**Spinning top game: product brief**

**Who and why**
- Families want a short table game that a five-year-old can play against a grandparent.
- A player spins a top by hand. It knocks small balls about a board, and the balls that come to rest in scoring places earn points.

**Play**
- Two or more players, seated on any side of the table. The game plays the same from all four sides.
- Five balls or more. All of them can score in one turn.
- Two grades of score, one easy and one hard.
- On an empty board the top stands for 30 s from a firm twirl (2,000 rpm) and 20 s from a child's (1,400 rpm).
- Balls that miss come back into play by themselves. On a table 1° out of level, the spot where they gather is still within 20 mm of the middle.
- With the hardest twirl (3,000 rpm), at least 19 struck balls in 20 stay on the board.
- A scored ball stays put if the board is tilted by 5°.
- Fingers alone can take out every ball.

**Strength and safety**
- A hand leans on the middle of the play area with 200 N.
- Nothing comes apart under a pull of 100 N.
- EN 71-1, -2 and -3. Coatings must be safe to lick. Not for children under three.
- Used in heated homes, through dry winters and damp summers.

**Size and mass**
- The set packs into our shelf box, 240 x 240 x 75 mm inside.
- 600 g at most, without the box.

**Business**
- 20,000 sets a year.
- Middle price: cost matters, but it must not feel like a giveaway.
- The range changes often, so little money may be tied up in special tooling.

---

## What a hard twirl does to a ball

The hardest case sets the board. If the top strikes with something 6.5 mm from its axis, at 3,000 rpm that point moves at 314 rad/s x 6.5 mm = 2.0 m/s. A ball at that speed could climb v²/2g = 200 mm up a smooth ramp. No rim that fits the box would hold it, so the edge of the play area has to be a wall and not a bank.

The other cases are milder: a 200 N hand, a 100 N pull, a table 1° out of level, and a child's slow twirl that must still give 20 s.

I choose stock 10 mm balls, seven to a set. They are large enough to pick up and small enough for a 210 mm board.

## Choices that shape the game

| Question | Option | Result |
|---|---|---|
| How do balls return? | Flat floor | They stay where they stop, or all drift to the low side of the table |
| | Bowl of R350 | The slope at the wall is 14°. A 2 m/s ball hops 12 mm and its centre reaches 35 mm, over a 30 mm rim |
| | **Bowl of R600** | The slope is 8°, the hop 4 mm, and the centre reaches 22 mm |
| How are covered ways to the hard scores made? | Drilled from outside | Leaves four holes to plug in each board, 80,000 a year |
| | Drilled from inside, falling 5° | The drill's axis passes 4 mm over the far rim, so a 12 mm drill fouls it |
| | **Drilled from inside, falling 10°** | The axis passes 20 mm over the far rim |
| How is the top built? | One piece | Needs a 39 mm rod 58 mm long, 69 cm³, mostly turned to chips |
| | **Disc glued on a spindle** | About 24 cm³ of rod, and each piece takes its own colour |
| What is the board made of? | Moulded plastic | Needs a large mould with moving cores for the tunnels, for a range that changes often |
| | **Solid beech** | Needs only standard cutters and a drilling jig |

## A dish that returns the balls but does not launch them

The dish is 180 mm across and 23 mm deep in the middle, in a board 30 mm high. Its floor is one sphere of R600. If the table is 1° out of level, the lowest point moves 600 x sin 1° = 10.5 mm.

A 4 mm cove joins the floor to an upright wall. The cove is tighter than the ball's 5 mm radius, so a ball touches floor and wall together and never rides on the cove. Its centre is then 18.1 mm above the table, and the wall stands upright to 28 mm, where the 2 mm lip begins.

The 4 mm hop comes from the slope alone. A rolling ball also rubs upward on the wall, so some hard shots will go higher.

## Easy scores on the floor, hard scores behind the wall

Eight dimples for seven balls let every ball score. They lie on a 140 mm circle at 45° steps. Each is a seat of the ball's own radius, 1.8 mm deep, with a lip 50° steep. The floor there slopes 6.7°, so a ball stays until the board tilts by more than 40°. Between a seated ball and the wall are 15 mm, enough for another ball to pass.

The hard scores are four corner pockets, reached by 12 mm tunnels on the diagonals. The dimples sit half a step off the diagonals and leave those lanes clear. Four mouths take 48 mm of a 565 mm wall, about a twelfth.

- **Entry:** the tunnel's sill meets the floor just before the cove begins, so a ball on the diagonal finds no upward step. One that comes in off the line meets a small one.
- **Exit:** the sill is 3.1 mm above the pocket's floor, which keeps the ball in.
- **Pocket:** 26 mm across and 22 mm deep, which leaves 16 mm beside a ball for a finger.
- **Wood left:** 7.3 mm between pocket and dish, 6.3 mm to the rounded corner and 8 mm underneath.

The sides of the board are wavy: 198 mm over the straights and 210 mm over the bulges.

## A low top with a square foot

The top must hit balls at the height of their centres, yet carry its mass low. The disc's underside is 13 mm above the tip, so a 10 mm ball rolls under it with 3 mm to spare while the top is upright. There it meets a 10 mm square striker. A round foot would mostly rub; corners strike. They are trimmed to a 13 mm circle, and reach from 2.6 to 11 mm above the tip, past the ball's centre at 5 mm.

The disc is 39 mm across and 13.9 mm thick at its bore. It weighs 7.6 g of the top's 10 g. The tip has a radius of 4 mm, so that it rolls a little when the top leans and helps to right it. I estimate that the top stands down to about 900 rpm.

The stem is 7 mm thick and ends 31 mm above the disc, which gives thumb and finger room to roll it.

## Pieces and how they are made

| Piece | Material | Process | What it asks of the shape |
|---|---|---|---|
| Board | Beech strips, edge-glued | Routed, drilled on a tilted jig, lacquered | One thickness; a cove no tighter than the cutter's corner; flat pocket floors; a clear way for the drill |
| Spindle | Beech dowel | Turned, four flats milled, tumbled, lacquered | Flats open to the side; stem thinner than the disc's bore |
| Disc | Beech rod, grain along the axis | Turned and reamed, tumbled, painted black | A 10 mm bore to suit a stock reamer; no thin edge at the rim |
| Balls, 7 | Beech | Bought, coated to EN 71-3 | One size for all colours, round within 0.2 mm |

The floor is routed in radial passes, so that any cutter marks run downhill and cannot hold a ball. A 10 mm ball-nosed cutter plunges each dimple. Nothing is fixed across the board's grain, so it can swell and shrink freely.

## Putting a set together

1. Blow the dust from the tunnels and lacquer the board.
2. Glue the disc's bore, slide the disc down over the stem to the spindle's shoulder, and let it set. The joint has 0.05 mm of play on the diameter; bore and seat stay free of coating.
3. Spin the top, and roll a ball through each tunnel.
4. Lay the balls and the top in the dish, and box the set.

## Check against the brief

| Target | Verdict |
|---|---|
| Same from all four sides | Met: the board repeats every 90° |
| Five balls or more, all able to score | Met: 7 balls, 8 dimples |
| Two grades of score | Met: dimples and pockets |
| 30 s from 2,000 rpm, 20 s from 1,400 | To be tested; estimates are 41 s and 24 s |
| Gathering spot within 20 mm of the middle at 1° | Met: 10.5 mm |
| 19 hard shots in 20 stay on the board | To be tested; I estimate that about 3 in 100 leave |
| Scored ball holds at 5° | Met: more than 40° in a dimple; in a pocket the 3.1 mm step holds it |
| Balls out by finger | Not met with four balls in one pocket: side by side they take 10 + 10√2 = 24 mm of its 26 mm, and no finger gets in beside them. Before release the pockets must be reshaped so that fingers can empty them however many balls they hold, which may call for a larger board. The model still has the 26 mm pockets, not the reshaped ones. To be tested with large hands and with two or three balls in one pocket, which leave less than 16 mm; tipping the board doesn't count |
| 200 N in the middle | Met on a flat table: 0.9 MPa under a 15 mm square patch, against several MPa for beech across the grain. Not shown on a cupped board |
| 100 N pull | Met along the axis: 0.23 MPa in the 434 mm² glue joint, 2.6 MPa in the stem, where wood glue bears several MPa and beech along the grain some 100. To be tested sideways: 100 N at the stem's end, 23 mm above the flare, bends it at about 70 MPa, against some 110 for clear beech; if it breaks, the stem must be thicker |
| Box 240 x 240 x 75 mm | Met: 210 x 210 mm, and 65 mm high even with the top upright |
| 600 g | Met: about 480 g worked out, specified at 500 g |
| EN 71, safe coatings | To be tested; lacquer and black paint must be ordered to EN 71-3, like the balls' coat. The balls are small parts, so the box needs an under-three warning, not drawn yet |
| Homes, dry and damp | To be tested for warping; if the board cups, it needs narrower strips |
| Middle price | Not costed; machine time per board must be worked out, also to show that 20,000 sets a year can be made |
| Little special tooling | Met: a drilling jig, no moulds or dies |

The weak spots come from my own trade-offs and stay open:

- A higher rim would keep more hard shots in, but would make the board thicker and heavier. It becomes necessary if more than 1 in 20 leave.
- The tunnel's roof is only 3.4 mm thick at the dish face, below the rounded lip. Its stress under the 100 N pull must be worked out, and the roof thickened if need be.
- The 7 mm floor relies on the table under it. If the board cups, a leaning hand bends it across the grain. Before release that bending must be calculated for 200 N; too high a stress calls for a thicker floor.
- A child's twirl has only a few seconds in hand, and every ball struck takes some of them. Under 20 s on an empty board, the disc must grow.

design.py (build123d, millimetres) builds the pieces and their assembly, and ends with product, the parts list, where each made piece names the folder of its shop programs. Its other words: bodies: what moves as one, the first standing still; joins: how the copies of a body hold; joints: a tree, each at 0 in the pose drawn; after: joints that move first; lifts_off: kept on by its weight, or free to be pulled out; loose: taken away before the rest moves; order: each copy with the way it comes from, and how far; show: about six seconds of the product at work; yearly: how many are made in a year; spec: the ratings, loads, sizes and flows of such a product; turn: leaves its place by turning.

FILE: design.py
from math import asin, cos, degrees, radians, sin, sqrt, tan

from build123d import *


# Board: edge-glued strips with the grain along y, drawn as one solid
board_w = 210  # over the bulges
board_h = 30
side_w = 198  # over the straights
corner_r = 25
bulge_r = 80
hollow_r = 200  # blends each bulge into the straights
edge_r = 2  # on the outline and the lip of the dish

# Dish: a spherical floor, a cove and an upright wall
dish_r = 90
floor_z = 7  # wood under the middle
floor_r = 600  # draws top and balls to the middle, and is too flat at the wall to make a ball jump
cove_r = 4  # under the ball's radius, so that a fast ball rebounds from the wall and does not ride up it

# Balls and their dimples
ball_d = 10
dimples = 8
dimple_ring_r = 70
dimple_depth = 1.8  # a seat of the ball's own radius

# Corner pockets and their tunnels
corners = 4
pocket_pitch = 156
pocket_d = 26
pocket_depth = 22  # the step under the tunnel keeps a ball in
tunnel_d = 12  # one to each pocket
tunnel_z = 18.5  # its axis at the dish wall; its sill meets the floor before the cove rises
tunnel_fall = 10  # degrees down to the pocket, so that drill and chuck clear the far rim

# Top
disc_d = 39
disc_h = 15
rim_r = 4
bore_d = 10  # glued on the spindle's seat
land_d = 16  # flat under the disc
glue_gap = 0.05
top_h = 58
stem_d = 7
stem_end_r = 1.5
flare_r = 18
collar_h = 1  # the seat stands so far out of the disc
shoulder_z = 13  # carries the disc just above the balls: a low top spins long
shank_d = 13
striker_w = 10  # square whose corners fling the balls
striker_h = 11
tip_r = 4  # blunt, so that the top rights itself down to 900 rpm
tip_angle = 65  # half angle of the cone

top_at = (-7, -10)
top_lean = 7
top_heading = 35  # the way it leans, from x
rolling_at = (-52, -18.5)
pocketed_at = [(4, 6.5), (-4.5, 0)]  # from the middle of the pocket


def on_floor(x, y, radius):
    """The centre of a sphere that lies on the floor of the dish."""
    return x, y, floor_centre[2] - sqrt((floor_r - radius) ** 2 - x**2 - y**2)


floor_centre = (0, 0, floor_z + floor_r)
floor_angle = degrees(asin((dish_r - cove_r) / (floor_r - cove_r)))  # slope at which the cove begins

ball_r = ball_d / 2
dimple_angles = [(k + 0.5) * 360 / dimples for k in range(dimples)]
dimple_centres = [on_floor(dimple_ring_r * cos(radians(a)), dimple_ring_r * sin(radians(a)), ball_r - dimple_depth) for a in dimple_angles]
pocket_z = board_h - pocket_depth
corner_angles = [(k + 0.5) * 360 / corners for k in range(corners)]
tunnel_places = [Rot(Z=a) * Pos(dish_r, 0, tunnel_z) * Rot(Y=90 + tunnel_fall) for a in corner_angles]
tunnel_reach = pocket_pitch / sqrt(2) - dish_r - pocket_d / 4  # from the wall to well inside the pocket

# The disc about its middle plane: two crowns that run tangent into the rim
rim_x = disc_d / 2 - rim_r
crown_r = (rim_x**2 + (disc_h / 2) ** 2 - rim_r**2) / (disc_h - 2 * rim_r)
crown_drop = crown_r - disc_h / 2
rim_joint = (rim_x * crown_r / (crown_r - rim_r), crown_drop * rim_r / (crown_r - rim_r))
land_z = crown_drop - sqrt(crown_r**2 - (land_d / 2) ** 2)
bore_z = sqrt(crown_r**2 - (bore_d / 2) ** 2) - crown_drop

# The spindle from its tip
seat_d = bore_d - glue_gap
collar_z = shoulder_z + bore_z - land_z + collar_h
flare_z = collar_z + sqrt(flare_r**2 - (flare_r - (seat_d - stem_d) / 2) ** 2)
tip_joint = (tip_r * cos(radians(tip_angle)), tip_r * (1 - sin(radians(tip_angle))))
cone_z = tip_joint[1] + (shank_d / 2 - tip_joint[0]) / tan(radians(tip_angle))


def make_board():
    with BuildPart() as board:
        with BuildSketch() as outline:
            RectangleRounded(side_w, side_w, corner_r)
            with PolarLocations(board_w / 2 - bulge_r, corners):
                Circle(bulge_r)
            fillet(outline.vertices().sort_by_distance((0, 0, 0))[: 2 * corners], hollow_r)
        extrude(amount=board_h)
        fillet(board.faces().filter_by(Plane.XY).edges(), edge_r)

        with BuildSketch(Plane.XZ):
            with BuildLine():
                floor = JernArc((0, floor_z), (1, 0), floor_r, floor_angle)
                cove = JernArc(floor @ 1, floor % 1, cove_r, 90 - floor_angle)
                Polyline(cove @ 1, (dish_r, board_h), (0, board_h), (0, floor_z))
            make_face()
        revolve(axis=Axis.Z, mode=Mode.SUBTRACT)
        fillet(board.faces().sort_by(Axis.Z)[-1].inner_wires()[0].edges(), edge_r)

        with Locations(*dimple_centres):
            Sphere(ball_r, mode=Mode.SUBTRACT)
        with Locations((0, 0, board_h)), GridLocations(pocket_pitch, pocket_pitch, 2, 2):
            Hole(pocket_d / 2, pocket_depth)
        with Locations(*tunnel_places):
            Cylinder(tunnel_d / 2, 2 * tunnel_reach, mode=Mode.SUBTRACT)
    return board.part


def make_disc():
    with BuildPart() as disc:
        with BuildSketch(Plane.XZ):
            with BuildLine():
                under = RadiusArc((land_d / 2, land_z), (rim_joint[0], -rim_joint[1]), -crown_r)
                rim = TangentArc(under @ 1, rim_joint, tangent=under % 1)
                crown = TangentArc(rim @ 1, (bore_d / 2, bore_z), tangent=rim % 1)
                Polyline(crown @ 1, (bore_d / 2, land_z), under @ 0)
            make_face()
        revolve(axis=Axis.Z)
    return disc.part


def make_spindle():
    with BuildPart() as spindle:
        with BuildSketch(Plane.XZ):
            with BuildLine():
                TangentArc((0, 0), tip_joint, tangent=(1, 0))
                Polyline(tip_joint, (shank_d / 2, cone_z), (shank_d / 2, shoulder_z), (seat_d / 2, shoulder_z), (seat_d / 2, collar_z))
                flare = RadiusArc((seat_d / 2, collar_z), (stem_d / 2, flare_z), flare_r)
                Polyline(flare @ 1, (stem_d / 2, top_h), (0, top_h), (0, 0))
            make_face()
        revolve(axis=Axis.Z)
        fillet(spindle.edges().sort_by(Axis.Z)[-1], stem_end_r)
        with BuildSketch():
            Circle(shank_d)
            Rectangle(striker_w, striker_w, mode=Mode.SUBTRACT)
        extrude(amount=striker_h, mode=Mode.SUBTRACT)
    return spindle.part


def make_ball():
    with BuildPart() as ball:
        Sphere(ball_r)
    return ball.part


tip_centre = on_floor(*top_at, tip_r)
top_place = Pos(tip_centre) * Rot(Z=top_heading) * Rot(Y=top_lean) * Pos(Z=-tip_r)
rolling_centre = on_floor(*rolling_at, ball_r)

if __name__ == "__main__":
    ball = make_ball()
    assembly = Compound(children=[
        Location() * make_board(),  # Board-1
        top_place * make_spindle(),  # Spindle-1
        top_place * Pos(Z=shoulder_z - land_z) * make_disc(),  # Disc-1
        *[Pos(place) * ball for place in dimple_centres[1:3]],  # Pale ball
        Pos(dimple_centres[3]) * ball,  # Green ball-1
        Pos(rolling_centre) * ball,  # Green ball-2
        Pos(dimple_centres[4]) * ball,  # Brown ball-1
        *[Pos(pocket_pitch / 2 + x, -pocket_pitch / 2 + y, pocket_z + ball_r) * ball for x, y in pocketed_at],  # Red ball
    ])

lodged = ["Pale ball-1", "Pale ball-2", "Green ball-1", "Brown ball-1", "Red ball-1", "Red ball-2"]
stock_ball = {"bought": f"wooden ball {ball_d} mm, sanded round within 0.2, coated to EN 71-3", "material": "beech", "grams": 0.4}
top_axis = tuple(top_place.z_axis.direction)
up = (0, 0, 1)

# The rolling ball's run: round the centre of the floor, past the striker and over an empty dimple
run_from = Vector(rolling_centre) - floor_centre
run_to = Vector(on_floor(*dimple_centres[-1][:2], ball_r)) - floor_centre
at_striker, at_dimple, at_wall = 4.3, run_from.get_angle(run_to), 12.8
blow = {"top.tilt": -11.5, "top.lean": 6, "roll.turn": at_striker}

product = {
    "name": "Tyrolean roulette",
    "yearly": 20000,
    "pieces": {
        "Board": {"folder": "board", "material": "beech", "finish": "beech"},
        "Spindle": {"folder": "spindle", "material": "beech", "finish": "beech"},
        "Disc": {"folder": "disc", "material": "beech", "finish": "black paint"},
        "Pale ball": {**stock_ball, "finish": "beech"},
        "Green ball": {**stock_ball, "finish": "#0c8a34 paint"},
        "Brown ball": {**stock_ball, "finish": "#b5763f paint"},
        "Red ball": {**stock_ball, "finish": "#d8101f paint"},
    },
    "bodies": {"board": ["Board-1"], "top": ["Spindle-1", "Disc-1"], "rolling ball": ["Green ball-2"],
               **{copy.lower(): [copy] for copy in lodged}},
    "joins": [["Disc-1", "Spindle-1", "glue"]],
    "joints": [
        # The top leans on its round tip until its cone meets the floor. It has no socket:
        # it also wanders over the floor, and at last rolls over on to its rim
        {"name": "top", "type": "ball", "on": "board", "moves": "top", "at": tip_centre, "axis": top_axis,
         "range": {"tilt": [-28, 20], "lean": [-19, 30]}, "lifts_off": True},
        # The ball runs from wall to wall and drops into a dimple. It is free: it also rolls
        # any other way, and through the tunnels into the pockets
        {"name": "roll", "type": "turn-slide", "on": "board", "moves": "rolling ball", "at": floor_centre, "axis": up,
         "about": tuple(run_from.cross(run_to).normalized()), "range": {"turn": [-3, at_wall], "slide": [-dimple_depth, 0]},
         "after": {"roll.turn": at_dimple}, "lifts_off": True},
        # Lodged balls lie loose and are picked out by hand; back in play they roll as that one does
        *[{"name": f"pick {copy.lower()}", "type": "slide", "on": "board", "moves": copy.lower(), "axis": up,
           "range": [0, board_h], "loose": True} for copy in lodged],
    ],
    "order": [
        {"put": ["Board-1"]},
        {"group": "top", "steps": [{"put": ["Spindle-1"]}, {"put": ["Disc-1"], "from": top_axis, "travel": top_h}]},
        {"put": [*lodged, "Green ball-2"], "from": up, "travel": board_h},
        {"put": ["@top"], "from": up, "travel": board_h},
    ],
    "show": [
        {"move": {"top.turn": 1000, **blow}, "seconds": 1.3, "steady": True},
        {"move": {"top.turn": 1450, "top.tilt": -5, "top.lean": 0, "roll.turn": at_wall}, "seconds": 0.6, "steady": True},
        {"move": {"top.turn": 2620, **blow}, "seconds": 1.5, "steady": True},
        {"move": {"top.turn": 3400, "top.tilt": -3, "top.lean": 12, "roll.turn": at_dimple}, "seconds": 1, "steady": True},
        {"move": {"top.turn": 3560, "top.tilt": -1, "top.lean": 11, "roll.slide": -dimple_depth}, "seconds": 0.2, "steady": True},
        {"move": {"top.turn": 4680, "top.tilt": 0, "top.lean": 0}, "seconds": 1.4, "steady": True},
    ],
    "spec": {"size": [board_w, board_w, None], "grams": 500,
             "loads": [{"on": "Board-1", "newtons": 200, "way": [0, 0, -1], "at": [0, 0, floor_z]}]},  # a hand leans in the dish
}
